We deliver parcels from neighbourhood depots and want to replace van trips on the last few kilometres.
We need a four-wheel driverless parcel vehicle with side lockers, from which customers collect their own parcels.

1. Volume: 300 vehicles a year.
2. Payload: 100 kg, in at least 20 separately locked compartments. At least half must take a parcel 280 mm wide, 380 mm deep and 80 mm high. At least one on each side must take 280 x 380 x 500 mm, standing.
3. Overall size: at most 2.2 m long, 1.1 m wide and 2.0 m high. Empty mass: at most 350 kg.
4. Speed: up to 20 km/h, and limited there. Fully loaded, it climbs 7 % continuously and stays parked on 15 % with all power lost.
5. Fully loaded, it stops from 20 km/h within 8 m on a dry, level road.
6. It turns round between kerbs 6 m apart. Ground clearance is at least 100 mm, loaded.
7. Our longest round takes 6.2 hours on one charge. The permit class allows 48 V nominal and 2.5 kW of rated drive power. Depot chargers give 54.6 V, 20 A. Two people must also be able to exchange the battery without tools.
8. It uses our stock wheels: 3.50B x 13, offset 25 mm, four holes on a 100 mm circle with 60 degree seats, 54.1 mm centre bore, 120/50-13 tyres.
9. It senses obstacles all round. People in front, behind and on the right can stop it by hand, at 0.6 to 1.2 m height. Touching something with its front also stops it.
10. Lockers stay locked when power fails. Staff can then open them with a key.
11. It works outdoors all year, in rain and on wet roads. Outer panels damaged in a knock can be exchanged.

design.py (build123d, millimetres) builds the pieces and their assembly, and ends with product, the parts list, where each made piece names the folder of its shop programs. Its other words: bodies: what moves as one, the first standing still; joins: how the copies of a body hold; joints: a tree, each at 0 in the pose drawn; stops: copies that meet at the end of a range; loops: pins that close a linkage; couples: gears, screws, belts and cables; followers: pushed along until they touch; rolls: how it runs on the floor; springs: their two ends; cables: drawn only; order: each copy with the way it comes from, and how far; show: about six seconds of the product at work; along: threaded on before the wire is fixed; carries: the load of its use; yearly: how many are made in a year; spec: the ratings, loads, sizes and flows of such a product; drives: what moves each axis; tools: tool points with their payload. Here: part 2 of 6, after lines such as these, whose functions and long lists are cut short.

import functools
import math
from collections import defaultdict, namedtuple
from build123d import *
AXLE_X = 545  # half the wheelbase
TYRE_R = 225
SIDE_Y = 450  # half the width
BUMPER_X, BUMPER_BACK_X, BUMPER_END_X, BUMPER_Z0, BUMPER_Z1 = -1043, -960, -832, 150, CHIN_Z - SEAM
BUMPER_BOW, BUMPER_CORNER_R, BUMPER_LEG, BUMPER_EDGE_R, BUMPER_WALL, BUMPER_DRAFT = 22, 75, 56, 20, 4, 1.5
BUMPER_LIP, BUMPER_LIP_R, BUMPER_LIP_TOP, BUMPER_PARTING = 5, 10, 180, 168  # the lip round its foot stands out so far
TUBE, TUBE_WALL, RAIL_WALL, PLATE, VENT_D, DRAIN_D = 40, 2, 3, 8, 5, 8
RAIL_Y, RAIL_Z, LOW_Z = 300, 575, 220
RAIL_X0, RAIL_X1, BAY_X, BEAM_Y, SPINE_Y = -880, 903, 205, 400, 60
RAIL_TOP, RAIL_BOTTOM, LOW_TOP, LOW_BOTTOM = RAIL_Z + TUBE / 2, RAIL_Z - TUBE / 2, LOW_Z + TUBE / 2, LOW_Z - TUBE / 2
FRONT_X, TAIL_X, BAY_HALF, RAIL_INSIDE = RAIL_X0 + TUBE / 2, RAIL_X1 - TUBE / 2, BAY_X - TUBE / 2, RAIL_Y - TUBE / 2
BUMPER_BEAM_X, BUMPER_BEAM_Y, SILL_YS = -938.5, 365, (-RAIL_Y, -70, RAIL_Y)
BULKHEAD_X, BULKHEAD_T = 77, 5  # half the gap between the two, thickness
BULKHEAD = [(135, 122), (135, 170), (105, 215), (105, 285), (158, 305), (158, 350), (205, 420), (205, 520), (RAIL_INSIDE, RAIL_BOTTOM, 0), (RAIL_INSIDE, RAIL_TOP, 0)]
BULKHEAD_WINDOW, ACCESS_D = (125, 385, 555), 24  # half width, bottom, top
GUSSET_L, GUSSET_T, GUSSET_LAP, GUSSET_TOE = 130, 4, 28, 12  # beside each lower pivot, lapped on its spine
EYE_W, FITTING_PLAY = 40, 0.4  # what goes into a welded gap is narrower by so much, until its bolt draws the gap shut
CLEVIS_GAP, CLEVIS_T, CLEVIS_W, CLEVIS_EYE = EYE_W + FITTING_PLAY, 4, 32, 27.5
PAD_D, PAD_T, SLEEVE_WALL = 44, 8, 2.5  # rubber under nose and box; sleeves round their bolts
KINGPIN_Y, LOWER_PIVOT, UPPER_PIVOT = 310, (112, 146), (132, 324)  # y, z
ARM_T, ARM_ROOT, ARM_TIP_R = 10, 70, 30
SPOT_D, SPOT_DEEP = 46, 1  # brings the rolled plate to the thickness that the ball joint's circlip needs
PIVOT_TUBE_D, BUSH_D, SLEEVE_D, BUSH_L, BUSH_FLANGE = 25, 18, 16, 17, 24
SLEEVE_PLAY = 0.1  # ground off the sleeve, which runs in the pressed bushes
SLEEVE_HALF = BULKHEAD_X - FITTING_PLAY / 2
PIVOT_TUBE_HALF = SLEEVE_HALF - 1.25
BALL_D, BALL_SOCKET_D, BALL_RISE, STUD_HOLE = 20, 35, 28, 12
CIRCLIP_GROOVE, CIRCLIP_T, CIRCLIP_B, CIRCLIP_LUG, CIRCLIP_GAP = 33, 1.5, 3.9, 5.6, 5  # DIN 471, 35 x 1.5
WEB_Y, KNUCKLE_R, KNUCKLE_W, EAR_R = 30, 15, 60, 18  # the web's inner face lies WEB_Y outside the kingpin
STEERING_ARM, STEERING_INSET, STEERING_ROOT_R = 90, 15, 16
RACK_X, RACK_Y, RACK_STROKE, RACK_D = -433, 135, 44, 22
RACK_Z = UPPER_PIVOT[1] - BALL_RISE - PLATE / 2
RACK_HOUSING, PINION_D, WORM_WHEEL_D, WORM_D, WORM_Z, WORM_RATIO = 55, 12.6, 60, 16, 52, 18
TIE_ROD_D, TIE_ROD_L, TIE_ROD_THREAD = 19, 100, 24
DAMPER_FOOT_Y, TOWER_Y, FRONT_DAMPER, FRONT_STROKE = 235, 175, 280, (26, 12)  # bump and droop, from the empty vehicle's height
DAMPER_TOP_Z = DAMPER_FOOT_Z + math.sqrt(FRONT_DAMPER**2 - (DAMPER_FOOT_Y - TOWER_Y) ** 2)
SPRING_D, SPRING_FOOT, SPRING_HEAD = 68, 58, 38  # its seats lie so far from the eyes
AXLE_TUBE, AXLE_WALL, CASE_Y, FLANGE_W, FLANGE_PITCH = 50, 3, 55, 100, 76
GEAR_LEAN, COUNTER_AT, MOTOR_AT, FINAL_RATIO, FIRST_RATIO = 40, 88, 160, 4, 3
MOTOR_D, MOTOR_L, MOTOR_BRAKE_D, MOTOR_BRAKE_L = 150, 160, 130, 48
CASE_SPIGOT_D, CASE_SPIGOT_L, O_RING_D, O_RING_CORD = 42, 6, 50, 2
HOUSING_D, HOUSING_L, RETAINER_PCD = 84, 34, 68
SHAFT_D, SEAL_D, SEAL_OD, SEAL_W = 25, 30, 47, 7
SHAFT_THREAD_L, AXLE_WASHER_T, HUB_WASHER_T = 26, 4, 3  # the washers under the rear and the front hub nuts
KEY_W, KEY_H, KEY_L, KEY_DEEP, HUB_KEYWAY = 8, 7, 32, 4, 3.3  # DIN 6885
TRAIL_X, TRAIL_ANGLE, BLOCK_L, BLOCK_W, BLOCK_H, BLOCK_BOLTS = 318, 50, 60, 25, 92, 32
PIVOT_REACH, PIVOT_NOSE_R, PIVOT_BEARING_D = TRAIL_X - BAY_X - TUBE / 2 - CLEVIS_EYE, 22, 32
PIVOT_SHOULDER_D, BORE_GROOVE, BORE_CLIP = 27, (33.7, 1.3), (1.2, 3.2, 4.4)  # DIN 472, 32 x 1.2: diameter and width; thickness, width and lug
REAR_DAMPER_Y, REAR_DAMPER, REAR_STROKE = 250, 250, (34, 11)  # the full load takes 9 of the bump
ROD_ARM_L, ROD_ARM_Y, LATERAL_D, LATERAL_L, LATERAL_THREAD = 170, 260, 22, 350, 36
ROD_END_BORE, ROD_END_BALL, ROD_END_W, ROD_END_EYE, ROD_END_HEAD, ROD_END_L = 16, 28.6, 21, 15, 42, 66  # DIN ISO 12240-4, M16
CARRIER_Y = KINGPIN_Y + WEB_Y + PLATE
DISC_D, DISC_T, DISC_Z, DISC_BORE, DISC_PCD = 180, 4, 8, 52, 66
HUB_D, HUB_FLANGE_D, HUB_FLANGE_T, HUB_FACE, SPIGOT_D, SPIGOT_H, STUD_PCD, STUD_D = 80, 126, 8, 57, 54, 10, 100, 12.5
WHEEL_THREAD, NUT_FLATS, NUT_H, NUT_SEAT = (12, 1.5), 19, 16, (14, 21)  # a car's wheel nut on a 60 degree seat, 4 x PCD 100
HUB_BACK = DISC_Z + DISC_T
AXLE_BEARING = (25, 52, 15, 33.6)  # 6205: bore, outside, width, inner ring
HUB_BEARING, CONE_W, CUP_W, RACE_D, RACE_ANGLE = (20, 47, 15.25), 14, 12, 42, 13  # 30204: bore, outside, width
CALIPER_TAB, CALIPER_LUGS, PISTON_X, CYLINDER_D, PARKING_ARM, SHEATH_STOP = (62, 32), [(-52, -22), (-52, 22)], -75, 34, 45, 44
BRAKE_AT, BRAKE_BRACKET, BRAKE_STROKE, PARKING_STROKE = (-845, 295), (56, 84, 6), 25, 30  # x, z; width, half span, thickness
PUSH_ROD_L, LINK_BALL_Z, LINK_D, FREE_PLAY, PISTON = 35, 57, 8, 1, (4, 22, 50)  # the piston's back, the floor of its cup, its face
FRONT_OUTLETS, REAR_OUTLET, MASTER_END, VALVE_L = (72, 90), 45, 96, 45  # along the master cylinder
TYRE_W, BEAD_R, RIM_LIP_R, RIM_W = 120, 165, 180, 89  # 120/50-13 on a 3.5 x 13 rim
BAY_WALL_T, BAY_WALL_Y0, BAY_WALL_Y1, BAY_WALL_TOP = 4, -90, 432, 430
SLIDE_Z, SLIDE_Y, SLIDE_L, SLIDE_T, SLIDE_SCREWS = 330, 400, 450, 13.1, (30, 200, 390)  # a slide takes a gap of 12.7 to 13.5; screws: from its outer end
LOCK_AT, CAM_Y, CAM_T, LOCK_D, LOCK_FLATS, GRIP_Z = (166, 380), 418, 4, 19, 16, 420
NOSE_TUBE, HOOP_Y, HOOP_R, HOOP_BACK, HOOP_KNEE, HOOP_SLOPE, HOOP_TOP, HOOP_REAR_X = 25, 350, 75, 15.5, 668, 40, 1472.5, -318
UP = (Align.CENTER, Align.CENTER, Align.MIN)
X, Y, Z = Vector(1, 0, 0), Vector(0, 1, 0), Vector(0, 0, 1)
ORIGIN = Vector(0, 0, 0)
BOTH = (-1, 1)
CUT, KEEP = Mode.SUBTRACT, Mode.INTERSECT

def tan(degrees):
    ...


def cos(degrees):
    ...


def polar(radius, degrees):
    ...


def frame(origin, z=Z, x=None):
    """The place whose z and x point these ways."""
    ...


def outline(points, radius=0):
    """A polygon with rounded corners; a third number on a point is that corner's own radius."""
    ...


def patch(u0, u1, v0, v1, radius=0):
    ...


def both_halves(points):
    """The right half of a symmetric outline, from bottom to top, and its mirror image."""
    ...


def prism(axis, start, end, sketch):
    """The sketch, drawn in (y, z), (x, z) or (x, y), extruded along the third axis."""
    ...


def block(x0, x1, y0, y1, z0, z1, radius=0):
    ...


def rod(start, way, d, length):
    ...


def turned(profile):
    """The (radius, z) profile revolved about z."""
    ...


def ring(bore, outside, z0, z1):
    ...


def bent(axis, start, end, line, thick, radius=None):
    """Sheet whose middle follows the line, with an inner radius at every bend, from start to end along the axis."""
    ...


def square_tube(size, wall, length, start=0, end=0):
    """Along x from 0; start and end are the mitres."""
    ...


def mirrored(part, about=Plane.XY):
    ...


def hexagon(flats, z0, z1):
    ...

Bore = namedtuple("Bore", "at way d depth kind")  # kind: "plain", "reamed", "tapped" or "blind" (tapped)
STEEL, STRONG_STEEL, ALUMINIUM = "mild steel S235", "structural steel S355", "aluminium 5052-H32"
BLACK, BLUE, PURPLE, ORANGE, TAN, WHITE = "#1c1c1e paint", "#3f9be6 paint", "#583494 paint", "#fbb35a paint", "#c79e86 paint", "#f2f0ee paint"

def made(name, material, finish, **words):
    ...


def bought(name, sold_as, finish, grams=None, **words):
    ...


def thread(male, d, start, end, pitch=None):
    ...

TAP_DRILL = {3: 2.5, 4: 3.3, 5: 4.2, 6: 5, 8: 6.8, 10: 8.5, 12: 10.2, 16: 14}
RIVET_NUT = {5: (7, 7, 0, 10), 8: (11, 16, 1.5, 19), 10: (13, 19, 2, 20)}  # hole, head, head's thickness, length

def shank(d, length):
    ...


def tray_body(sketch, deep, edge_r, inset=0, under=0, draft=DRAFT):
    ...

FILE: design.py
@functools.cache
def bumper_plan(grown):
    """At the parting; the lip's is grown all round."""
    front, side, inner, end = BUMPER_X + BUMPER_LIP, SIDE_Y - BUMPER_LIP, SIDE_Y - BUMPER_LEG, BUMPER_END_X - BUMPER_LIP
    corner, back = front + BUMPER_BOW, BUMPER_BACK_X + (LOW_Z - 8 - BUMPER_PARTING) * tan(BUMPER_DRAFT)
    with BuildSketch(mode=Mode.PRIVATE) as plan:
        with BuildLine():
            ThreePointArc((corner, side), (front, 0), (corner, -side))
            Polyline((corner, -side), (end, -side), (end, -inner), (back, -inner), (back, inner), (end, inner), (end, side), (corner, side))
        make_face()
        fillet(plan.vertices().group_by(Axis.X)[0], BUMPER_CORNER_R)
        fillet([v for v in plan.vertices() if abs(v.X - end) < 1 or abs(v.X - back) < 1 and abs(v.Y) < inner + 1], 25)
        if grown:
            offset(amount=grown)
    return plan.sketch


@functools.cache
def bumper_body(inset=0):
    """Its mould parts through the lip, at z = 0."""
    foot, lip, crown = (tray_body(bumper_plan(grown), abs(z - BUMPER_PARTING), edge_r, inset, draft=BUMPER_DRAFT) for grown, z, edge_r in (
        (BUMPER_LIP, BUMPER_Z0, BUMPER_LIP_R), (BUMPER_LIP, BUMPER_LIP_TOP, BUMPER_LIP_R), (0, BUMPER_Z1, BUMPER_EDGE_R)))
    with BuildPart(mode=Mode.PRIVATE) as body:
        add(mirrored(foot))
        add(lip)
        add(crown)
    return body.part


@made("Front bumper", "HDPE", "#4a4a4d plastic")
def make_front_bumper():
    with BuildPart() as bumper:
        add(bumper_body())
        add(bumper_body(BUMPER_WALL), mode=CUT)
    return bumper.part


# ================================================================ frame
@made("Rail", STRONG_STEEL, BLACK)
def make_rail():
    """Its wall takes the rear springs' full bump with empty lockers."""
    return square_tube(TUBE, RAIL_WALL, RAIL_X1 - RAIL_X0)


@made("Cross member", STEEL, BLACK)
def make_cross_member():
    return square_tube(TUBE, TUBE_WALL, 2 * RAIL_INSIDE)


@made("Bay beam", STEEL, BLACK)
def make_bay_beam():
    return square_tube(TUBE, TUBE_WALL, 2 * BEAM_Y)


@made("Tail beam", STEEL, BLACK)
def make_tail_beam():
    return square_tube(TUBE, TUBE_WALL, 2 * BEAM_Y)


@made("Bumper beam", STEEL, BLACK)
def make_bumper_beam():
    return square_tube(TUBE, TUBE_WALL, 2 * BUMPER_BEAM_Y)


@made("Post", STEEL, BLACK)
def make_post():
    return square_tube(TUBE, TUBE_WALL, RAIL_BOTTOM - LOW_TOP)


@made("Sill", STEEL, BLACK)
def make_sill():
    return square_tube(TUBE, TUBE_WALL, 2 * BAY_HALF)


@made("Keeper", STEEL, BLACK)
def make_keeper():
    """Holds the battery down on its pegs while the drawer is shut."""
    return square_tube(TUBE, TUBE_WALL, 2 * BAY_HALF)


@made("Rear spine", STEEL, BLACK)
def make_rear_spine():
    return square_tube(TUBE, TUBE_WALL, AXLE_X - BULKHEAD_X - BULKHEAD_T - BAY_X - TUBE / 2)


@made("Front spine", STEEL, BLACK)
def make_front_spine():
    return square_tube(TUBE, TUBE_WALL, -BUMPER_BEAM_X - TUBE / 2 - AXLE_X - BULKHEAD_X - BULKHEAD_T)


@made("Strut", STEEL, BLACK)
def make_strut():
    return square_tube(TUBE, TUBE_WALL, 2 * BULKHEAD_X)


@made("Rod arm", STEEL, BLACK)
def make_rod_arm():
    return square_tube(TUBE, TUBE_WALL, ROD_ARM_L)


def tube_plug(wall):
    inside = TUBE / 2 - wall
    with BuildPart(mode=Mode.PRIVATE) as plug:
        add(block(-TUBE / 2, TUBE / 2, -TUBE / 2, TUBE / 2, 0, 2.5, wall + 1))
        add(block(-inside, inside, -inside, inside, -12, 0, 1))  # its ribs are drawn at the tube's size
        add(block(2 - inside, inside - 2, 2 - inside, inside - 2, -12, 0, 1), mode=CUT)
    return plug.part


@bought("Tube plug", "ribbed end plug for square tube 40 x 40 x 2, polyethylene", "black plastic", 7, material="HDPE")
def make_tube_plug():
    return tube_plug(TUBE_WALL)


@bought("Rail plug", "ribbed end plug for square tube 40 x 40 x 3, polyethylene", "black plastic", 7, material="HDPE")
def make_rail_plug():
    return tube_plug(RAIL_WALL)


@made("Bulkhead", STEEL, BLACK)
def make_bulkhead():
    half, bottom, top = BULKHEAD_WINDOW
    with BuildPart() as bulkhead:
        with BuildSketch():
            add(outline(both_halves(BULKHEAD), 15))
            add(patch(-half, half, bottom, top, 40), mode=CUT)
            with Locations(*[(s * TOWER_Y, DAMPER_TOP_Z) for s in BOTH]):
                Circle(ACCESS_D / 2, mode=CUT)  # lets the damper's bolt in
        extrude(amount=BULKHEAD_T)
    return bulkhead.part


@made("Gusset", STEEL, BLACK)
def make_gusset():
    """It leads the braking force from a lower pivot into the spine, in its own plane."""
    foot, top = BULKHEAD[0][1] + 2, LOW_BOTTOM + GUSSET_LAP
    with BuildPart() as gusset:
        with BuildSketch():
            add(outline([(0, foot, 0), (GUSSET_TOE, foot), (GUSSET_L, LOW_BOTTOM), (GUSSET_L, top), (0, top, 0)], 6))
        extrude(amount=GUSSET_T / 2, both=True)
    return gusset.part


@made("Clevis", STEEL, BLACK)
def make_clevis():
    side, base, top = (CLEVIS_GAP + CLEVIS_T) / 2, CLEVIS_T / 2, CLEVIS_EYE + CLEVIS_W / 2
    with BuildPart() as clevis:
        add(bent("y", -CLEVIS_W / 2, CLEVIS_W / 2, [(-side, top), (-side, base), (side, base), (side, top)], CLEVIS_T))
        fillet(clevis.edges().filter_by(Axis.X).group_by(Axis.Z)[-1], CLEVIS_W / 2 - 2)
    return clevis.part


@made("Bay wall", STEEL, BLACK)
def make_bay_wall():
    with BuildPart() as wall:
        with BuildSketch():
            add(outline([(BAY_WALL_Y0, LOW_TOP, 0), (BAY_WALL_Y1, LOW_TOP, 0), (BAY_WALL_Y1, BAY_WALL_TOP), (RAIL_INSIDE - 20, BAY_WALL_TOP),
                         (RAIL_INSIDE - 100, SLIDE_Z + 35), (BAY_WALL_Y0, SLIDE_Z + 35)], 10))
            with Locations((CAM_Y, LOCK_AT[1])):
                SlotOverall(46, CAM_T + 0.6, rotation=90, mode=CUT)  # a lock of the drawer turns into it
        extrude(amount=BAY_WALL_T)
    return wall.part


def crush_sleeve(screw, length):
    """Welded through a tube, it takes the bolt's force."""
    return ring(screw + 1, screw + 1 + 2 * SLEEVE_WALL, 0, length)


@made("Bumper sleeve", STEEL, BLACK)
def make_bumper_sleeve():
    return crush_sleeve(8, TUBE)


@made("Nose sleeve", STEEL, BLACK)
def make_nose_sleeve():
    return crush_sleeve(8, NOSE_TUBE + PAD_T - RIVET_NUT[8][2])


@made("Box sleeve", STEEL, BLACK)
def make_box_sleeve():
    return crush_sleeve(10, TUBE + PAD_T - RIVET_NUT[10][2])


@made("Body pad", "rubber EPDM", "black rubber")
def make_body_pad():
    with BuildPart() as pad:
        Cylinder(PAD_D / 2, PAD_T, align=UP)
        Hole(10)
    return pad.part


# ================================================================ front suspension
def wishbone(pivot, waist, window):
    reach = KINGPIN_Y - pivot[0]
    with BuildPart(mode=Mode.PRIVATE) as arm:
        with BuildSketch():
            add(outline(both_halves([(ARM_ROOT, PIVOT_TUBE_D / 2), (ARM_ROOT, waist, 40), (ARM_TIP_R, reach)])))
            with Locations((0, reach)):
                Circle(ARM_TIP_R)
                Circle(BALL_SOCKET_D / 2, mode=CUT)  # H7
            add(window, mode=CUT)
        extrude(amount=ARM_T / 2, both=True)
        add(rod((0, reach, ARM_T / 2), -Z, SPOT_D, SPOT_DEEP), mode=CUT)
    return arm.part


@made("Lower wishbone", STRONG_STEEL, BLACK)
def make_lower_wishbone():
    return wishbone(LOWER_PIVOT, 35, outline(both_halves([(42, 34), (24, 92)]), 12))


@made("Upper wishbone", STRONG_STEEL, BLACK)
def make_upper_wishbone():
    """Tapered from its root: the tie rod's nut rises beside it at full lock and bump."""
    return wishbone(UPPER_PIVOT, 25, patch(-40, 40, 26, 117, 39))


@made("Pivot tube", STEEL, BLACK)
def make_pivot_tube():
    return ring(BUSH_D, PIVOT_TUBE_D, -PIVOT_TUBE_HALF, PIVOT_TUBE_HALF)


@made("Pivot sleeve", "stainless steel 304", "stainless steel")
def make_pivot_sleeve():
    return ring(11, SLEEVE_D - SLEEVE_PLAY, -SLEEVE_HALF, SLEEVE_HALF)


def flanged_bush(bore, outside, length, flange):
    """Pressed in, and then shut in by its flange."""
    r = outside / 2 + 0.04
    return turned([(bore / 2 + 0.03, 1 - length), (r - 0.3, 1 - length), (r, 1.6 - length), (r, 0), (flange / 2, 0), (flange / 2, 1), (bore / 2 + 0.03, 1)])


@bought("Pivot bush", "flanged plain bush 16 x 18 x 17, flange 24, plastic", "dark grey plastic", 1.6, material="filled pa6 with solid lubricant")
def make_pivot_bush():
    return flanged_bush(SLEEVE_D, BUSH_D, BUSH_L, BUSH_FLANGE)


def ball_stud():
    """Its shank fits a reamed hole; a spanner on its collar, or a key in its tip, holds it while the nut is tightened."""
    fit, collar, tip = STUD_HOLE / 2 - 0.01, BALL_RISE - 5, BALL_RISE + 25
    with BuildPart(mode=Mode.PRIVATE) as stud:
        Sphere(BALL_D / 2)
        add(turned([(0, 0), (5, 0), (5, collar - 5), (8.5, collar), (fit, BALL_RISE), (fit, BALL_RISE + PLATE), (6, BALL_RISE + PLATE), (6, tip - 1), (5, tip), (0, tip)]))
        add(hexagon(18, collar, BALL_RISE))
        add(hexagon(5, tip - 6, tip), mode=CUT)
    return stud.part


BALL_JOINT = "press-in suspension ball joint, ball 20, fitted stud 12 h7 with M12 and hexagon collar"
TIE_ROD_END = "tie rod end, ball 20, shank M12, fitted stud 12 h7 with M12 and hexagon collar"
STUD_THREAD = [thread(True, 12, (0, 0, BALL_RISE + PLATE), (0, 0, BALL_RISE + 25))]


@bought("Ball joint socket", BALL_JOINT, "blackened steel", 110)
def make_ball_joint_socket():
    r, seat, groove, clip = BALL_SOCKET_D / 2 + 0.02, ARM_T / 2, CIRCLIP_GROOVE / 2, ARM_T / 2 - SPOT_DEEP
    land = clip + CIRCLIP_T + 0.1
    with BuildPart() as socket:
        add(turned([(0, -13), (r - 4, -13), (r - 2, -seat - 3), (r + 3, -seat - 3), (r + 3, -seat), (r, -seat), (r, clip), (groove, clip), (groove, land), (r - 0.1, land),
                    (r - 0.1, land + 2), (r - 1, land + 3), (13, land + 3), (7, 5.5), (0, 5.5)]))
        Sphere(BALL_D / 2 + 0.03, mode=CUT)
    return socket.part


@bought("Circlip", "shaft circlip DIN 471 35 x 1.5, groove 33 x 1.6", "blackened spring steel", 4.066, material="spring steel", flexible=True)
def make_circlip():
    inner, from_middle = CIRCLIP_GROOVE / 2, (Align.CENTER, Align.MAX)
    with BuildPart() as clip:
        with BuildSketch() as flat:
            with Locations((0, 0.2 * CIRCLIP_B)):
                Circle(inner + 0.8 * CIRCLIP_B)
            with Locations(*[(s * CIRCLIP_GAP, -0.6 * inner) for s in BOTH]):
                Rectangle(CIRCLIP_GAP, inner + CIRCLIP_LUG, align=from_middle)
            Circle(inner + CIRCLIP_LUG, mode=KEEP)
            Circle(inner, mode=CUT)
            Rectangle(CIRCLIP_GAP, inner + 2 * CIRCLIP_LUG, align=from_middle, mode=CUT)
            fillet(flat.vertices(), 0.15 * CIRCLIP_B)
            with Locations(*[(s * CIRCLIP_GAP, -math.sqrt((inner + CIRCLIP_LUG - 2.5) ** 2 - CIRCLIP_GAP**2)) for s in BOTH]):
                Circle(1.25, mode=CUT)  # for the pliers
        extrude(amount=CIRCLIP_T)
    return clip.part


@bought("Ball joint stud", BALL_JOINT, "steel", 75, threads=STUD_THREAD)
def make_ball_joint_stud():
    return ball_stud()


@bought("Tie rod end", TIE_ROD_END, "zinc steel", 90, threads=[thread(True, 12, (20, 0, 0), (48, 0, 0))])
def make_tie_rod_end():
    with BuildPart() as end:
        add(turned([(0, -13), (10, -13), (14, -9), (14, 6), (0, 6)]))
        add(rod((11, 0, 0), X, 12, 37))
        Sphere(BALL_D / 2 + 0.03, mode=CUT)
    return end.part


@bought("Tie rod stud", TIE_ROD_END, "steel", 75, threads=STUD_THREAD)
def make_tie_rod_stud():
    return ball_stud()


def link_rod(d, length, tap, deep):
    with BuildPart(mode=Mode.PRIVATE) as link:
        add(ring(TAP_DRILL[tap], d, -length / 2, length / 2))
        for s in BOTH:
            add(rod((0, 0, s * length / 2), -s * Z, tap, deep), mode=CUT)
    return link.part


@bought("Tie rod", "hexagon turnbuckle 19 x 100, M12 left and right", "zinc steel", 170,
        threads=[thread(False, 12, (0, 0, s * TIE_ROD_L / 2), (0, 0, s * (TIE_ROD_L / 2 - TIE_ROD_THREAD))) for s in BOTH])
def make_tie_rod():
    with BuildPart() as tie:
        add(link_rod(TIE_ROD_D + 4, TIE_ROD_L, 12, TIE_ROD_THREAD))
        add(hexagon(TIE_ROD_D, -TIE_ROD_L, TIE_ROD_L), mode=KEEP)
    return tie.part


EAR_Z = (LOWER_PIVOT[1] + BALL_RISE + PLATE / 2 - TYRE_R, RACK_Z - TYRE_R)


def knuckle_bores():
    """For the two ball joints, the tie rod and the stub axle."""
    low, top = EAR_Z[0] - PLATE / 2, EAR_Z[1] + PLATE / 2
    studs = [(Vector(0, 0, low), Z), (Vector(0, 0, top), -Z), (Vector(STEERING_ARM, -STEERING_INSET, top), -Z)]
    return [*[Bore(at, way, STUD_HOLE, PLATE, "reamed") for at, way in studs], Bore(Vector(0, WEB_Y + PLATE, 0), -Y, 16, PLATE, "reamed")]


def knuckle():
    """The right one, about the point where kingpin and wheel axis cross."""
    web, half, (tab, high) = WEB_Y + PLATE / 2, KNUCKLE_W / 2, CALIPER_TAB
    (low, top), flat = EAR_Z, WEB_Y - KNUCKLE_R
    with BuildPart(mode=Mode.PRIVATE) as body:
        add(bent("x", -half, half, [(flat - 2, low), (web, low), (web, top), (flat - 2, top)], PLATE, KNUCKLE_R))
        add(prism("y", WEB_Y, WEB_Y + PLATE, outline([(-tab, -high, 8), (-half - 9, -high), (-half, 9 - high), (0, 9 - high), (0, high), (-tab, high, 8)])))
        add(rod((PISTON_X, WEB_Y - 1, 0), Y, CYLINDER_D + 4, PLATE + 2), mode=CUT)  # clears the caliper's cylinder
        add(prism("z", low - PLATE / 2, low + PLATE / 2, outline([(-half, -EAR_R, 8), (half, -EAR_R, 8), (half, flat), (-half, flat)])))
        tip, inboard, outboard = STEERING_ARM + 15, -STEERING_INSET - 17, -STEERING_INSET + 13
        add(prism("z", top - PLATE / 2, top + PLATE / 2, outline([(-half, inboard, 8), (tip, inboard, 14), (tip, outboard, 14), (half, outboard, STEERING_ROOT_R),
                                                                 (half, flat), (-half, flat)])))
        for hole in knuckle_bores():
            add(rod(hole.at, hole.way, hole.d, hole.depth), mode=CUT)
    return body.part


@made("Right knuckle", STRONG_STEEL, BLACK)
def make_right_knuckle():
    return knuckle()


@made("Left knuckle", STRONG_STEEL, BLACK)
def make_left_knuckle():
    return mirrored(knuckle(), Plane.XZ)


STUB_THREADS = [(-PLATE - 25, -PLATE - 0.5), (HUB_FACE + 2, HUB_FACE + 25)]


@made("Stub axle", "alloy steel 42CrMo4", "blackened steel", threads=[thread(True, 16, (0, 0, a), (0, 0, b)) for a, b in STUB_THREADS])
def make_stub_axle():
    (back, neck), (front, tip), seat = *STUB_THREADS, HUB_BEARING[0] / 2 - 0.007  # g6
    return turned([(0, back), (6.5, back), (8, back + 1.5), (8, 0), (18, 0), (18, 3.5), (13, HUB_BACK - 2), (13, HUB_BACK), (seat, HUB_BACK), (seat, HUB_FACE - 1.5), (seat - 0.5, HUB_FACE - 1),
                   (8, HUB_FACE - 1), (8, tip - 1.5), (6.5, tip), (0, tip)])


def hub(bore):
    """bore: the inside, from the outer end to the inner."""
    under, top = HUB_FACE - HUB_FLANGE_T, HUB_FACE + SPIGOT_H
    with BuildPart(mode=Mode.PRIVATE) as body:
        add(turned([(DISC_BORE / 2 - 0.6, DISC_Z), (DISC_BORE / 2 - 0.1, DISC_Z + 0.5), (DISC_BORE / 2 - 0.1, HUB_BACK), (HUB_D / 2, HUB_BACK), (HUB_D / 2, under), (HUB_FLANGE_D / 2, under),
                    (HUB_FLANGE_D / 2, HUB_FACE), (SPIGOT_D / 2, HUB_FACE), (SPIGOT_D / 2, top - 1), (SPIGOT_D / 2 - 1, top), *bore]))
        with Locations((0, 0, HUB_FACE)), PolarLocations(STUD_PCD / 2, 4, 45):
            Hole(STUD_D / 2, HUB_FLANGE_T)
    return body.part


@made("Front hub", "steel C45", "blackened steel")
def make_front_hub():
    seat, width, top = HUB_BEARING[1] / 2 - 0.01, HUB_BEARING[2], HUB_FACE + SPIGOT_H  # N7
    return hub([(seat + 0.5, top), (seat, top - 0.5), (seat, HUB_FACE - width), (seat - 3, HUB_FACE - width), (seat - 3, HUB_BACK + width), (seat, HUB_BACK + width),
                (seat, DISC_Z + 0.5), (seat + 0.5, DISC_Z)])


@made("Rear hub", "steel C45", "blackened steel")
def make_rear_hub():
    r, recess = SHAFT_D / 2, SPIGOT_D / 2 - 4
    with BuildPart() as body:
        add(hub([(recess, HUB_FACE + SPIGOT_H), (recess, HUB_FACE), (r, HUB_FACE), (r, DISC_Z + 0.5), (r + 0.5, DISC_Z)]))
        add(block(0, r + HUB_KEYWAY, -KEY_W / 2, KEY_W / 2, DISC_Z, HUB_FACE), mode=CUT)
    return body.part


@made("Bearing spacer", STEEL, "steel")
def make_bearing_spacer():
    """Faced to suit its hub, for 0.05 of end play at most."""
    return ring(20.2, 26, 0, HUB_FACE - HUB_BACK - 2 * CONE_W)


@made("Hub spacer", STEEL, "zinc steel")
def make_hub_spacer():
    return ring(SHAFT_D + 0.2, 33, 0, PLATE + DISC_Z)


@made("Brake disc", "stainless steel 420", "stainless steel")
def make_brake_disc():
    with BuildPart() as disc:
        with BuildSketch():
            Circle(DISC_D / 2)
            Circle(DISC_BORE / 2, mode=CUT)
            with PolarLocations(HUB_D / 2 + 12, 8, 22.5):
                Circle(8, mode=CUT)
        extrude(amount=DISC_T)
    return disc.part


# The two of a hub stand back to back, so that their loads act about 36 apart.
TAPER_BEARING = "taper roller bearing 30204, 20 x 47 x 15.25, greased, with a face seal on its inner ring"


def race(z, play=0):
    return RACE_D / 2 - (z - HUB_BEARING[2] + CUP_W) * tan(RACE_ANGLE) - play, z


@bought("Hub bearing inner ring", TAPER_BEARING, "steel", 84, material="bearing steel 100Cr6")
def make_hub_bearing_inner_ring():
    # Rollers, cage and seal are drawn as part of this ring
    bore, lip, rib = HUB_BEARING[0] / 2, HUB_BEARING[1] / 2 - 0.1, 16
    return turned([(bore, 0), (rib, 0), (rib, 0.5), (lip, 0.5), (lip, 3), race(3, 0.05), race(CONE_W, 0.05), (bore, CONE_W)])


@bought("Hub bearing outer ring", TAPER_BEARING, "steel", 40, material="bearing steel 100Cr6")
def make_hub_bearing_outer_ring():
    _, outside, width = HUB_BEARING
    return turned([race(width - CUP_W), (outside / 2, width - CUP_W), (outside / 2, width), race(width)])


@bought("Axle bearing inner ring", "BEARING 6205", "steel")
def make_axle_bearing_inner_ring():
    bore, _, width, inner = AXLE_BEARING
    return ring(bore, inner, 0, width)


@bought("Axle bearing outer ring", "BEARING 6205", "steel")
def make_axle_bearing_outer_ring():
    # Greased for life (2RS); the balls and the two seals are drawn as part of this ring
    _, outside, width, inner = AXLE_BEARING
    lip, rim = inner / 2 + 0.05, outside / 2 - 3
    return turned([(lip, 0.4), (rim, 0.4), (rim, 0), (outside / 2, 0), (outside / 2, width), (rim, width), (rim, width - 0.4), (lip, width - 0.4)])


@bought("Hub washer", "ISO7089 M16", "zinc steel")
def make_hub_washer():
    return ring(17, 30, 0, HUB_WASHER_T)


@bought("Axle washer", "hardened washer to EN 14399-6, 17 x 30 x 4, 300 HV", "zinc steel", 15)
def make_axle_washer():
    """Bridges the rear hub's bore."""
    return ring(17, 30, 0, AXLE_WASHER_T)


@bought("Wheel stud", "press-in wheel stud M12 x 1.5 x 32, knurl 12.5, class 10.9", "zinc steel", 36, threads=[thread(True, WHEEL_THREAD[0], (0, 0, 1), (0, 0, 24), WHEEL_THREAD[1])])
def make_wheel_stud():
    head, knurl, r = -HUB_FLANGE_T, STUD_D / 2, WHEEL_THREAD[0] / 2
    return turned([(0, head - 4), (9, head - 4), (9, head), (knurl, head), (knurl, -1), (r, 0), (r, 23), (r - 1, 24), (0, 24)])


NUT_CONE_H = (NUT_SEAT[1] - NUT_SEAT[0]) / 2 / tan(30)


@bought("Wheel nut", "open wheel nut M12 x 1.5, 60 degree cone seat, 19 across flats, class 10", "zinc steel", 22,
        threads=[thread(False, WHEEL_THREAD[0], (0, 0, 0), (0, 0, NUT_H), WHEEL_THREAD[1])])
def make_wheel_nut():
    with BuildPart() as nut:
        add(hexagon(NUT_FLATS, 0, NUT_H))
        add(turned([(0, 0), (NUT_SEAT[0] / 2, 0), (NUT_SEAT[0] / 2 + NUT_H * tan(30), NUT_H), (0, NUT_H)]), mode=KEEP)
        Hole(WHEEL_THREAD[0] / 2)
    return nut.part


def caliper(lever=0):
    """It grips the disc's front edge; x and y as in the wheel's plane. A parking lever points along y times lever."""
    (tab, _), rim = CALIPER_TAB, DISC_D / 2
    with BuildPart(mode=Mode.PRIVATE) as body:
        add(block(-rim - 18, -tab - 2, -34, 34, -22, 32, 10))
        fillet(body.faces().sort_by(Axis.Z)[-1].edges(), 6)
        add(block(-tab - 10, CALIPER_LUGS[0][0] + 9, -31, 31, -2 * PLATE, -PLATE, 6))
        add(rod((PISTON_X, 0, -30), Z, CYLINDER_D, 48))  # cylinder and pads
        if lever:
            x, y = PISTON_X - SHEATH_STOP, lever * PARKING_ARM
            add(prism("z", -29, -22, outline([(PISTON_X, 0), (PISTON_X, lever * 16), (x, y + lever * 8), (x - 8, y + lever * 8), (x - 8, y - lever * 12), (PISTON_X - 16, 0)])))
            add(block(x - 8, x, y - 8, y + 8, -39, -22))  # the cable's sheath bears here
            add(rod((x, y, -32), -X, 6.2, 8), mode=CUT)
            add(rod((PISTON_X, 0, -30), Z, 10.1, 16), mode=CUT)
        add(rod((0, 0, DISC_Z - 0.2), Z, DISC_D + 4, DISC_T + 0.4), mode=CUT)
    return body.part


@bought("Front caliper", "floating hydraulic brake caliper, 30 mm piston, with pads", "dark grey paint", 620)
def make_front_caliper():
    return caliper()


REAR_CALIPER = "floating hydraulic brake caliper, 22 mm piston, with pads, sprung parking lever and cable stop, left or right"


@bought("Left rear caliper", REAR_CALIPER, "dark grey paint", 740)
def make_left_rear_caliper():
    return caliper(1)


@bought("Right rear caliper", REAR_CALIPER, "dark grey paint", 740)
def make_right_rear_caliper():
    return caliper(-1)


@bought("Parking lever", REAR_CALIPER, "zinc steel", 40)
def make_parking_lever():
    with BuildPart() as lever:
        add(block(-8, PARKING_ARM + 7, -7, 7, -34.1, -30.1, 6))
        add(rod((0, 0, -31), Z, 10, 16.9))
    return lever.part


# A coil-over damper stands along z from its lower eye; the pins lie along x. Its spring is drawn as the tube that the coils fill
FRONT_COILOVER = "coil-over damper, 280 between spherical eyes, 38 stroke, spring 80 N/mm, 197 free"
REAR_COILOVER = "coil-over damper, 250 between spherical eyes, 45 stroke, spring 45 N/mm, 166 free"


def damper_eye():
    with BuildPart(mode=Mode.PRIVATE) as eye:
        add(rod((-6, 0, 0), X, 32, 12))
        add(turned([(0, 12), (6, 12), (6, 22), (12, 28), (0, 28)]))
        Sphere(11.03, mode=CUT)
    return eye.part


def piston_z(length, stroke):
    return length - SPRING_HEAD - sum(stroke) - 28


def damper_body(length, stroke):
    (bump, droop), piston = stroke, piston_z(length, stroke)
    top = length - SPRING_HEAD - bump - 8
    with BuildPart(mode=Mode.PRIVATE) as body:
        add(damper_eye())
        add(turned([(0, 28), (14, 28), (18, 34), (18, SPRING_FOOT - 5), (SPRING_D / 2 + 1, SPRING_FOOT - 5), (SPRING_D / 2 + 1, SPRING_FOOT), (24, SPRING_FOOT), (24, SPRING_FOOT + 6),
                    (18, SPRING_FOOT + 6), (18, top), (6.05, top), (6.05, piston + droop + 6), (15.05, piston + droop + 6), (15.05, piston - bump - 6), (0, piston - bump - 6)]))
    return body.part


def damper_rod(length, stroke):
    piston, seat = piston_z(length, stroke), length - SPRING_HEAD
    with BuildPart(mode=Mode.PRIVATE) as plunger:
        add(Pos(0, 0, length) * Rot(180, 0, 0) * damper_eye())
        add(turned([(0, piston - 6), (15, piston - 6), (15, piston + 6), (6, piston + 6), (6, seat - 5), (24, seat - 5), (24, seat), (SPRING_D / 2 + 1, seat), (SPRING_D / 2 + 1, seat + 4),
                    (12, length - 28), (0, length - 28)]))
    return plunger.part


def damper_ball():
    with BuildPart(mode=Mode.PRIVATE) as ball:
        Sphere(11)
        add(rod((-EYE_W / 2, 0, 0), X, 14, EYE_W))
        add(rod((-EYE_W / 2, 0, 0), X, 10.1, EYE_W), mode=CUT)
    return ball.part


@bought("Front damper body", FRONT_COILOVER, "black paint", 560)
def make_front_damper_body():
    return damper_body(FRONT_DAMPER, FRONT_STROKE)


@bought("Front damper rod", FRONT_COILOVER, "chrome", 300)
def make_front_damper_rod():
    return damper_rod(FRONT_DAMPER, FRONT_STROKE)


@bought("Front spring", FRONT_COILOVER, "black paint", 700, material="spring steel")
def make_front_spring():
    return ring(SPRING_D - 19, SPRING_D, 0, FRONT_DAMPER - SPRING_FOOT - SPRING_HEAD)


@bought("Front damper ball", FRONT_COILOVER, "steel", 35)
def make_front_damper_ball():
    return damper_ball()


@bought("Rear damper body", REAR_COILOVER, "black paint", 480)
def make_rear_damper_body():
    return damper_body(REAR_DAMPER, REAR_STROKE)


@bought("Rear damper rod", REAR_COILOVER, "chrome", 300)
def make_rear_damper_rod():
    return damper_rod(REAR_DAMPER, REAR_STROKE)


@bought("Rear spring", REAR_COILOVER, "black paint", 620, material="spring steel")
def make_rear_spring():
    return ring(SPRING_D - 17, SPRING_D, 0, REAR_DAMPER - SPRING_FOOT - SPRING_HEAD)

@bought("Rear damper ball", REAR_COILOVER, "steel", 35)
def make_rear_damper_ball():
    return damper_ball()


# ================================================================ steering gear, about the rack's middle
STEERING_GEAR = "steering rack with 18:1 worm gearbox, 12 V 250 W motor and absolute angle sensor"
PINION_X = RACK_D / 2 + PINION_D / 2 + 0.2
WORM_X = PINION_X + WORM_WHEEL_D / 2 + WORM_D / 2 + 0.2
RACK_FOOT = -AXLE_X + BULKHEAD_X + BULKHEAD_T - RACK_X


@bought("Steering housing", STEERING_GEAR, "aluminium", 1300)
def make_steering_housing():
    with BuildPart() as housing:
        add(rod((0, -RACK_HOUSING, 0), Y, 44, 2 * RACK_HOUSING))
        add(prism("x", RACK_FOOT, RACK_FOOT + PLATE, patch(-62, 62, -48, 62, 10)))
        add(block(RACK_FOOT, PINION_X, -24, 24, -22, WORM_Z))
        add(rod((PINION_X, 0, -24), Z, 40, WORM_Z + 56))
        add(rod((PINION_X, 0, WORM_Z - 16), Z, WORM_WHEEL_D + 14, 32))
        add(rod((WORM_X, -36, WORM_Z), Y, 36, 76))
        add(rod((0, -RACK_HOUSING, 0), Y, RACK_D + 0.1, 2 * RACK_HOUSING), mode=CUT)
        add(block(-15.5, 0, -RACK_STROKE - 6, RACK_STROKE + 6, -3.05, 3.05), mode=CUT)
        add(rod((PINION_X, 0, -18), Z, PINION_D + 0.1, WORM_Z + 40), mode=CUT)
        add(rod((PINION_X, 0, WORM_Z - 8.1), Z, WORM_WHEEL_D + 2, 16.2), mode=CUT)
        add(rod((WORM_X, -28, WORM_Z), Y, WORM_D + 0.1, 70), mode=CUT)
    return housing.part


@bought("Steering rack", STEERING_GEAR, "steel", 780)
def make_steering_rack():
    shoulder = RACK_Y - 13
    with BuildPart() as rack:
        add(rod((0, -shoulder, 0), Y, RACK_D, 2 * shoulder))
        add(block(-15, 0, -6, 6, -3, 3))  # runs in the housing's slot, whose ends are the stops
        for s in BOTH:
            add(block(-10, 10, s * (shoulder - 8), s * (RACK_Y + 13), -PLATE / 2, PLATE / 2, 6))
            add(rod((0, s * RACK_Y, -PLATE), Z, STUD_HOLE, 2 * PLATE), mode=CUT)
    return rack.part


@bought("Steering bellows", STEERING_GEAR, "black rubber", 8, material="rubber EPDM")
def make_steering_bellows():
    folds, lip = [(20 - 4 * (k % 2) - k / 2, 3.5 * k) for k in range(6)], RACK_D / 2 + 0.03
    return turned([*folds, (13, 21), (lip, 21), (lip, 18), *[(r - 1.4, z) for r, z in folds[-2::-1]]])


@bought("Steering pinion", STEERING_GEAR, "brass", 380)
def make_steering_pinion():
    with BuildPart() as pinion:
        add(rod((0, 0, -17.9), Z, PINION_D, WORM_Z + 39.8))
        add(rod((0, 0, WORM_Z - 8), Z, WORM_WHEEL_D, 16))
    return pinion.part


@bought("Steering stator", STEERING_GEAR, "black paint", 1500)
def make_steering_stator():
    return turned([(WORM_D / 2 + 0.05, 40), (34, 40), (40, 46), (40, 160), (34, 168), (0, 168), (0, 160), (WORM_D / 2 + 0.05, 160), (WORM_D / 2 + 0.05, 148), (23, 148), (23, 58), (WORM_D / 2 + 0.05, 58)])


@bought("Steering rotor", STEERING_GEAR, "steel", 900)
def make_steering_rotor():
    return turned([(0, -27.9), (WORM_D / 2, -27.9), (WORM_D / 2, 62), (22.5, 62), (22.5, 144), (WORM_D / 2, 144), (WORM_D / 2, 159.9), (0, 159.9)])


# ================================================================ rear axle
TRANSAXLE = "transaxle: 48 V 2.5 kW motor with Hall sensors, spring-applied brake 16 N m (12 V 30 W to release, hand lever), 12:1 gearbox, differential and half shafts"
GEAR_XZ = [(-d * math.cos(math.radians(GEAR_LEAN)), d * math.sin(math.radians(GEAR_LEAN))) for d in (0, COUNTER_AT, MOTOR_AT)]
RING_GEAR_D, COUNTER_GEAR_D = 2 * COUNTER_AT * FINAL_RATIO / (FINAL_RATIO + 1), 2 * (MOTOR_AT - COUNTER_AT) * FIRST_RATIO / (FIRST_RATIO + 1)
GEAR_ROOM, BEARING_Y = 41, CARRIER_Y - PLATE


@bought("Gear case", TRANSAXLE, "aluminium", 4500)
def make_gear_case():
    radii = (RING_GEAR_D / 2 + 4, COUNTER_GEAR_D / 2 + 4, 24)
    with BuildPart() as case:
        with BuildSketch(Plane.XZ):
            for at, r in zip(GEAR_XZ, (radii[0] + 7, radii[1] + 10, MOTOR_D / 2 + 2)):
                with Locations(at):
                    Circle(r)
        extrude(amount=CASE_Y, both=True)
        for (x, z), r, journal in zip(GEAR_XZ, radii, (36, 20, 17)):
            add(rod((x, -GEAR_ROOM, z), Y, 2 * r, 2 * GEAR_ROOM), mode=CUT)
            add(rod((x, -GEAR_ROOM - 8, z), Y, journal + 0.1, 2 * GEAR_ROOM + 16), mode=CUT)
        for s in BOTH:  # a spigot (g6) centres each half of the axle, and an O-ring keeps the oil in
            r, face = CASE_SPIGOT_D / 2 - 0.01, frame((0, s * CASE_Y, 0), s * Y)
            add(face * turned([(0, 0), (r, 0), (r, CASE_SPIGOT_L - 1), (r - 1, CASE_SPIGOT_L), (0, CASE_SPIGOT_L)]))
            add(face * ring(O_RING_D, O_RING_D + 2.7 * O_RING_CORD, -0.75 * O_RING_CORD, 0), mode=CUT)
            add(face * rod((0, 0, CASE_SPIGOT_L), -Z, SHAFT_D + 0.1, CASE_Y), mode=CUT)
        add(rod((GEAR_XZ[2][0], -CASE_Y, GEAR_XZ[2][1]), Y, 17.1, CASE_Y), mode=CUT)
        add(rod((GEAR_XZ[2][0], 0, GEAR_XZ[2][1] + MOTOR_D / 2), Z, 12, 16))  # breather
    return case.part


def gear_shaft(journal, *gears):
    # The gears of the bought transaxle and steering rack are drawn as their pitch cylinders
    with BuildPart(mode=Mode.PRIVATE) as shaft:
        Cylinder(journal / 2, 2 * GEAR_ROOM + 15.8)
        for d, z0, z1 in gears:
            add(rod((0, 0, z0), Z, d - 0.4, z1 - z0))
    return shaft.part


@bought("Differential", TRANSAXLE, "steel", 2900)
def make_differential():
    with BuildPart() as carrier:
        add(gear_shaft(36, (RING_GEAR_D, -30, -12), (64, -38, 38)))
        Hole(SHAFT_D / 2 + 0.05)
    return carrier.part


@bought("Countershaft", TRANSAXLE, "steel", 1300)
def make_countershaft():
    return gear_shaft(20, (RING_GEAR_D / FINAL_RATIO, -30, -12), (COUNTER_GEAR_D, 10, 26))


MOTOR_END = -CASE_Y - MOTOR_L


@bought("Traction rotor", TRANSAXLE, "steel", 4300)
def make_traction_rotor():
    with BuildPart() as rotor:
        add(gear_shaft(17, (COUNTER_GEAR_D / FIRST_RATIO, 10, 26)))
        add(rod((0, 0, MOTOR_END - 22), Z, 17, MOTOR_L + 40))
        add(rod((0, 0, MOTOR_END + 28), Z, 84, MOTOR_L - 50))
        add(rod((0, 0, MOTOR_END - 9.2), Z, MOTOR_BRAKE_D - 34, 9))  # the brake's lined disc
    return rotor.part


@bought("Traction stator", TRANSAXLE, "aluminium", 9000)
def make_traction_stator():
    r, end = MOTOR_D / 2, MOTOR_END
    with BuildPart() as stator:
        add(turned([(8.55, end), (r - 9, end), (r - 6, end + 8), (r - 6, -CASE_Y - 10), (r, -CASE_Y - 10), (r, -CASE_Y), (8.55, -CASE_Y), (8.55, -CASE_Y - 16), (42.5, -CASE_Y - 16),
                    (42.5, end + 22), (8.55, end + 22)]))
        with Locations((0, 0, end + 10)), PolarLocations(r - 4, 18):
            Box(8, 3, MOTOR_L - 20, align=UP)
        add(block(-25, 25, -r - 16, -r + 10, end + 50, end + 110, 5))  # terminal box
    return stator.part


@bought("Traction brake", TRANSAXLE, "black paint", 2600)
def make_traction_brake():
    # Its springs press the armature on the rotor's disc whenever its coil is dead; these three are drawn as one with the case
    r, back = MOTOR_BRAKE_D / 2, MOTOR_END - MOTOR_BRAKE_L
    with BuildPart() as brake:
        add(turned([(0, back), (r, back, 4), (r, MOTOR_END), (r - 15, MOTOR_END), (r - 15, MOTOR_END - 9.4), (10, MOTOR_END - 9.4), (10, MOTOR_END - 24), (0, MOTOR_END - 24)]))
        add(rod((r - 2, 0, back + 28), X, 10, 22))  # hand lever, to push a dead vehicle
        add(rod((0, 2 - r, back + 16), -Y, 14, 10))  # the coil's socket
    return brake.part


@bought("Case ring", f"ORING {O_RING_D}x{O_RING_CORD}", "black rubber", material="rubber NBR")
def make_case_ring():
    with BuildPart() as seal:
        Torus((O_RING_D + O_RING_CORD) / 2, O_RING_CORD / 2)
    return seal.part


KEY_Z = CARRIER_Y + (DISC_Z + HUB_FACE) / 2


def key_shape(low, high):
    with BuildPart(mode=Mode.PRIVATE) as key:
        with BuildSketch(Plane.YZ.offset(low)):
            SlotOverall(KEY_L, KEY_W, rotation=90)
        extrude(amount=high - low)
    return key.part


@bought("Half shaft", TRANSAXLE, "steel", 2050, threads=[thread(True, 16, (0, 0, CARRIER_Y + HUB_FACE), (0, 0, CARRIER_Y + HUB_FACE + SHAFT_THREAD_L))])
def make_half_shaft():
    r, shoulder, end = SHAFT_D / 2, BEARING_Y - AXLE_BEARING[2], CARRIER_Y + HUB_FACE
    with BuildPart() as shaft:
        add(turned([(0, 4), (r, 4), (r, CASE_Y + 6), (SEAL_D / 2, CASE_Y + 12), (SEAL_D / 2, shoulder - 1), (SEAL_D / 2 - 0.5, shoulder), (r, shoulder), (r, end - 3), (r - 1, end - 2),
                    (8, end - 2), (8, end + SHAFT_THREAD_L - 1), (7, end + SHAFT_THREAD_L), (0, end + SHAFT_THREAD_L)]))
        add(Pos(0, 0, KEY_Z) * key_shape(r - KEY_DEEP, r), mode=CUT)
    return shaft.part


@bought("Hub key", "feather key to DIN 6885 A, 8 wide, 7 high, 32 long", "steel", 13)
def make_hub_key():
    return key_shape(SHAFT_D / 2 - KEY_DEEP, SHAFT_D / 2 - KEY_DEEP + KEY_H)


@bought("Shaft seal", "rotary shaft seal 30 x 47 x 7, type AS, nbr", "black rubber", 16, material="rubber NBR")
def make_shaft_seal():
    return turned([(SEAL_D / 2, 0), (SEAL_OD / 2 + 0.12, 0), (SEAL_OD / 2 + 0.12, SEAL_W), (SEAL_OD / 2 - 2, SEAL_W), (SEAL_OD / 2 - 2, 2), (SEAL_D / 2 + 2, 2), (SEAL_D / 2 + 2, 5), (SEAL_D / 2, 5)])


@made("Axle flange", STEEL, BLACK)
def make_axle_flange():
    with BuildPart() as plate:
        with BuildSketch():
            RectangleRounded(FLANGE_W, FLANGE_W, 12)
            Circle(CASE_SPIGOT_D / 2, mode=CUT)  # H7
        extrude(amount=PLATE)
    return plate.part


@made("Axle tube", STEEL, BLACK)
def make_axle_tube():
    return square_tube(AXLE_TUBE, AXLE_WALL, BEARING_Y - HOUSING_L - CASE_Y - PLATE)


def bearing_housing(stock=0):
    """stock is left in its two seats until they are bored in line with the axle's flange."""
    seat, width, seal_seat = AXLE_BEARING[1] / 2, AXLE_BEARING[2], SEAL_OD / 2
    seal = width + SEAL_W + 2
    return turned([(SEAL_D / 2 + 2, -HOUSING_L), (HOUSING_D / 2 - 1, -HOUSING_L), (HOUSING_D / 2, 1 - HOUSING_L), (HOUSING_D / 2, 0), (seat + 0.5, 0), (seat - stock, -0.5 - stock),
                   (seat - stock, -width), (seal_seat + 0.5, -width), (seal_seat - stock, -width - 1 - 2 * stock), (seal_seat - stock, -seal), (SEAL_D / 2 + 2, -seal)])


@made("Bearing housing", STEEL, BLACK)
def make_bearing_housing():
    return bearing_housing()


@made("Caliper plate", STEEL, "zinc steel")
def make_caliper_plate():
    with BuildPart() as plate:
        with BuildSketch():
            Circle(HOUSING_D / 2 + 4)
            add(patch(-CALIPER_TAB[0], 0, -CALIPER_TAB[1], CALIPER_TAB[1], 8))
            with Locations((PISTON_X, 0)):
                Circle(CYLINDER_D / 2 + 2, mode=CUT)  # clears the caliper's cylinder
            Circle(AXLE_BEARING[1] / 2 - 3, mode=CUT)
        extrude(amount=PLATE)
    return plate.part


TRAIL_L = (AXLE_X - AXLE_TUBE / 2 - TRAIL_X) / cos(TRAIL_ANGLE)


@made("Trailing arm", STEEL, BLACK)
def make_trailing_arm():
    return square_tube(TUBE, TUBE_WALL, TRAIL_L, TRAIL_ANGLE - 90, TRAIL_ANGLE)


@made("Arm plate", STEEL, BLACK)
def make_arm_plate():
    with BuildPart() as plate:
        with BuildSketch():
            RectangleRounded(BLOCK_L, BLOCK_H + 4, 12)
        extrude(amount=PLATE)
    return plate.part


def pivot_outline(grown=0):
    nose = polar(PIVOT_NOSE_R, 125)
    with BuildSketch(mode=Mode.PRIVATE) as side:
        add(outline([(nose[0] - PIVOT_REACH, -nose[1], 0), (-BLOCK_L / 3, -BLOCK_H / 2), (BLOCK_L / 2, -BLOCK_H / 2), (BLOCK_L / 2, BLOCK_H / 2), (-BLOCK_L / 3, BLOCK_H / 2),
                     (nose[0] - PIVOT_REACH, nose[1], 0)], 10))
        with Locations((-PIVOT_REACH, 0)):
            Circle(PIVOT_NOSE_R)
        if grown:
            offset(amount=grown)
    return side.sketch


@made("Pivot block", STRONG_STEEL, BLACK)
def make_pivot_block():
    """The nose of the rear axle. The race of its ball lies between a shoulder and a circlip."""
    with BuildPart() as pivot:
        with BuildSketch():
            add(pivot_outline())
            with Locations((-PIVOT_REACH, 0)):
                Circle(PIVOT_SHOULDER_D / 2, mode=CUT)
        extrude(amount=BLOCK_W / 2, both=True)
        seat, mouth = PIVOT_BEARING_D / 2, BLOCK_W / 2
        add(Pos(-PIVOT_REACH, 0) * turned([(0, -ROD_END_EYE / 2), (seat, -ROD_END_EYE / 2), (seat, mouth - 0.5), (seat + 0.5, mouth), (0, mouth)]), mode=CUT)  # M7
        add(rod((-PIVOT_REACH, 0, ROD_END_EYE / 2), Z, *BORE_GROOVE), mode=CUT)
    return pivot.part


@bought("Bore circlip", "bore circlip DIN 472 32 x 1.2, groove 33.7 x 1.3", "blackened spring steel", 2.2, material="spring steel", flexible=True)
def make_bore_circlip():
    outer, (thick, wide, lug), from_middle = BORE_GROOVE[0] / 2, BORE_CLIP, (Align.CENTER, Align.MAX)
    with BuildPart() as clip:
        with BuildSketch():
            Circle(outer)
            with Locations((0, -0.2 * wide)):
                Circle(outer - 0.8 * wide, mode=CUT)
            Rectangle(4 * lug, outer, align=from_middle)
            Circle(outer, mode=KEEP)
            Circle(outer - lug, mode=CUT)
            Rectangle(2 * lug, 2 * outer, align=from_middle, mode=CUT)
            with Locations(*[polar(outer - lug / 2, s * 26 - 90) for s in BOTH]):
                Circle(1.25, mode=CUT)  # for the pliers
        extrude(amount=thick)
    return clip.part


ROD_END, PIVOT_BEARING = "PTFE-lined male rod end, DIN ISO 12240-4 K, M16", "PTFE-lined spherical plain bearing 16 x 32 x 21, DIN ISO 12240-1 K"


@bought("Rod end body", ROD_END, "zinc steel", 140, threads=[thread(True, 16, (0, 0, 26), (0, 0, ROD_END_L))])
def make_rod_end_body():
    with BuildPart() as body:
        add(rod((-ROD_END_EYE / 2, 0, 0), X, ROD_END_HEAD, ROD_END_EYE))
        add(turned([(0, 17), (7.5, 17), (8, 24), (8, ROD_END_L - 1.5), (6.5, ROD_END_L), (0, ROD_END_L)]))
        Sphere(ROD_END_BALL / 2 + 0.03, mode=CUT)
    return body.part


def bored_ball():
    with BuildPart(mode=Mode.PRIVATE) as ball:
        Sphere(ROD_END_BALL / 2)
        Box(ROD_END_W, ROD_END_BALL, ROD_END_BALL, mode=KEEP)
        add(rod((-ROD_END_W, 0, 0), X, ROD_END_BORE, 2 * ROD_END_W), mode=CUT)
    return ball.part


@bought("Rod end ball", ROD_END, "chrome", 55)
def make_rod_end_ball():
    return bored_ball()


@bought("Pivot race", PIVOT_BEARING, "steel", 30)
def make_pivot_race():
    with BuildPart() as seat:
        add(rod((-ROD_END_EYE / 2, 0, 0), X, PIVOT_BEARING_D + 0.04, ROD_END_EYE))
        chamfer(seat.edges().filter_by(GeomType.CIRCLE), 0.5)
        Sphere(ROD_END_BALL / 2 + 0.03, mode=CUT)
    return seat.part


@bought("Pivot ball", PIVOT_BEARING, "chrome", 55)
def make_pivot_ball():
    return bored_ball()


@made("Ball spacer", "stainless steel 303", "stainless steel")
def make_ball_spacer():
    r, face = ROD_END_BORE / 2 - 0.02, ROD_END_W / 2
    return turned([(5.1, 0.5), (r - 0.5, 0.5), (r, 1), (r, face), (9.5, face), (9.5, EYE_W / 2), (5.1, EYE_W / 2)])


@made("Lateral rod", STEEL, "zinc steel", threads=[thread(False, 16, (0, 0, s * LATERAL_L / 2), (0, 0, s * (LATERAL_L / 2 - LATERAL_THREAD))) for s in BOTH])
def make_lateral_rod():
    return link_rod(LATERAL_D, LATERAL_L, 16, LATERAL_THREAD)


# ================================================================ brake actuators; their rods run along z
BRAKE_ACTUATOR, MASTER_CYLINDER = "electric cylinder 12 V, 2000 N, 120 mm/s, stroke 25", "tandem master cylinder 16 mm with reservoir and pressure sensor"
PUSH_LINK = "adjustable master cylinder push rod 8 mm, with ball nose and axial ball joint M8"
BRAKE_TOP = BRAKE_AT[1] - LOW_TOP + 44
PARKING_PULLER = "parking brake actuator, electric cylinder 12 V, 1500 N, self-locking, stroke 30, with hand release and its two Bowden cables"
PARKING_EARS = (-82, 145)


@made("Brake bracket", STEEL, BLACK)
def make_brake_bracket():
    width, span, thick = BRAKE_BRACKET
    side, top = span - thick / 2, BRAKE_TOP + 4
    with BuildPart() as bracket:
        add(bent("x", -width / 2, width / 2, [(-side, top), (-side, thick / 2), (side, thick / 2), (side, top)], thick))
        fillet(bracket.edges().filter_by(Axis.Y).group_by(Axis.Z)[-1], 3)
        add(rod((0, -span, BRAKE_AT[1] - LOW_TOP), Y, 22, 2 * span), mode=CUT)
    return bracket.part


@made("Brake tie", STEEL, BLACK)
def make_brake_tie():
    """Closes the bracket, whose legs the actuator pushes apart."""
    width, span, thick = BRAKE_BRACKET
    with BuildPart() as tie:
        with BuildSketch():
            Rectangle(width - 8, 2 * (span - thick))
        extrude(amount=thick)
    return tie.part


@bought("Brake actuator", BRAKE_ACTUATOR, "dark grey paint", 1700)
def make_brake_actuator():
    with BuildPart() as case:
        add(block(-28, 28, -34, 34, -100, 0, 8))
        add(rod((0, 0, -100), -Z, 54, 70))  # motor
        add(rod((0, 0, 0), Z, 21.8, 3))  # pilot
        add(rod((0, 0, -10), Z, 12.1, 13), mode=CUT)
        add(rod((0, 0, -52), Z, 20.1, BRAKE_STROKE + 10), mode=CUT)
        add(rod((0, 0, -20), Z, 12.1, 13), mode=CUT)
    return case.part


@bought("Brake push rod", BRAKE_ACTUATOR, "chrome", 90, threads=[thread(False, 8, (0, 0, PUSH_ROD_L), (0, 0, PUSH_ROD_L - 22))])
def make_brake_push_rod():
    return turned([(0, -52), (10, -52), (10, -42), (6, -42), (6, PUSH_ROD_L), (4, PUSH_ROD_L), (4, PUSH_ROD_L - 22), (0, PUSH_ROD_L - 22)])


@bought("Link socket", PUSH_LINK, "zinc steel", 30, threads=[thread(True, 8, (0, 0, PUSH_ROD_L - 14), (0, 0, PUSH_ROD_L + 10))])
def make_link_socket():
    """It is screwed up to 5 in or out to set the free play, and locked by its nut."""
    with BuildPart() as socket:
        add(Pos(0, 0, PUSH_ROD_L + 10) * turned([*shank(8, 24), (0, 0)]))
        add(hexagon(16, PUSH_ROD_L + 10, LINK_BALL_Z + 3.5))
        with Locations((0, 0, LINK_BALL_Z)):
            Sphere(6.03, mode=CUT)
    return socket.part


@bought("Push link", PUSH_LINK, "zinc steel", 55)
def make_push_link():
    """Its nose lies loose in the piston's cup, so it only pushes, and swivels to suit the welded bracket."""
    nose = 2 * BRAKE_BRACKET[1] + PISTON[1] - FREE_PLAY
    with BuildPart() as link:
        add(turned([(0, LINK_BALL_Z), (LINK_D / 2, LINK_BALL_Z), (LINK_D / 2, nose, LINK_D / 2 - 0.5), (0, nose)]))
        with Locations((0, 0, LINK_BALL_Z)):
            Sphere(6)
    return link.part


@bought("Master cylinder", MASTER_CYLINDER, "aluminium", 420, threads=[thread(False, 10, (-20, 0, REAR_OUTLET), (-10, 0, REAR_OUTLET), 1)])
def make_master_cylinder():
    with BuildPart() as cylinder:
        add(block(-16, 16, -34, 34, 0, 12, 12))
        add(rod((0, 0, -3), Z, 21.8, 4))
        add(rod((0, 0, 0), Z, 32, 105))
        add(block(-20, 20, 14, 60, 35, 95, 6))  # reservoir
        add(rod((0, 60, 65), Y, 30, 8))
        add(rod((-20, 0, REAR_OUTLET), X, 20, 10))
        add(rod((-20, 0, REAR_OUTLET), X, 10, 10), mode=CUT)
        add(rod((0, 0, -3), Z, 13, 7), mode=CUT)
        add(rod((0, 0, PISTON[0]), Z, 16.05, MASTER_END - PISTON[0]), mode=CUT)
    return cylinder.part


# With it and their smaller pistons, the service brake locks the rear wheels after the front ones, empty or laden, up to a grip of 0.7.
@bought("Pressure limiter", "rear brake pressure limiting valve, 10 bar, M10 x 1, two outlets", "zinc steel", 110, threads=[thread(True, 10, (0, 0, 0), (0, 0, -8), 1)])
def make_pressure_limiter():
    with BuildPart() as valve:
        add(hexagon(22, 0, VALVE_L))
        add(rod(ORIGIN, -Z, 10, 8))
    return valve.part


@bought("Master piston", MASTER_CYLINDER, "steel", 60)
def make_master_piston():
    back, cup, face = PISTON
    return turned([(0, cup), (LINK_D / 2, cup, LINK_D / 2 - 0.5), (6, back), (8, back), (8, face), (0, face)])


@bought("Master spring", MASTER_CYLINDER, "steel", 5, material="spring steel")
def make_master_spring():
    return ring(12.6, 15, 0, MASTER_END - PISTON[2])


@bought("Parking puller", PARKING_PULLER, "dark grey plastic", 1300)
def make_parking_puller():
    with BuildPart() as case:
        add(block(-18, 18, -26, 32, -70, 70, 6))
        add(block(-18, 18, 28, 32, PARKING_EARS[0] - 10, PARKING_EARS[1] + 10))
        add(block(-20, 20, -8, 28, 70, 130))  # yoke, on which the two sheaths bear
        add(block(-16.5, 16.5, -8, 28, 70, 122), mode=CUT)
        for s in BOTH:
            add(rod((s * 11, 0, 122), Z, 6.2, 8), mode=CUT)
        add(rod((0, -26, -60), Z, 36, 90))  # motor
        add(rod((0, 0, 40), Z, 8.1, 30), mode=CUT)
        add(rod((0, 0, 30 - PARKING_STROKE), Z, 16.1, PARKING_STROKE + 10), mode=CUT)
    return case.part


@bought("Parking rod", PARKING_PULLER, "zinc steel", 55)
def make_parking_rod():
    with BuildPart() as pull:
        add(turned([(0, 30), (8, 30), (8, 40), (4, 40), (4, 110), (0, 110)]))
        add(block(-16, 16, -4, 4, 106, 114))  # balance bar for the two cables
    return pull.part


# ================================================================ wheels
WHEEL = "pressed steel wheel 3.50B x 13 with safety humps, ET 25, 4 x PCD 100 with 60 degree seats, centre bore 54.1, with tubeless tyre 120/50-13"


@bought("Tyre", WHEEL, "black rubber", 3000, material="rubber")
def make_tyre():
    half, seat = TYRE_W / 2, RIM_W / 2
    side = [(BEAD_R, seat), (RIM_LIP_R + 1, seat), (RIM_LIP_R + 10, half, 12), (TYRE_R, half - 2, 22)]
    inside = [(BEAD_R, seat - 9), (RIM_LIP_R + 5, seat - 9), (RIM_LIP_R + 14, half - 7, 6), (TYRE_R - 10, half - 9, 12)]
    with BuildPart() as tyre:
        with BuildSketch(Plane.XZ):
            for line, mode in ((side, Mode.ADD), (inside, CUT)):
                add(outline([*[(r, -z, *rest) for r, z, *rest in line], *line[::-1]]), mode=mode)
            with Locations((TYRE_R, 0)), GridLocations(0, 24, 1, 3):
                Rectangle(9, 5, mode=CUT)  # tread
        revolve(axis=Axis.Z)
    return tyre.part
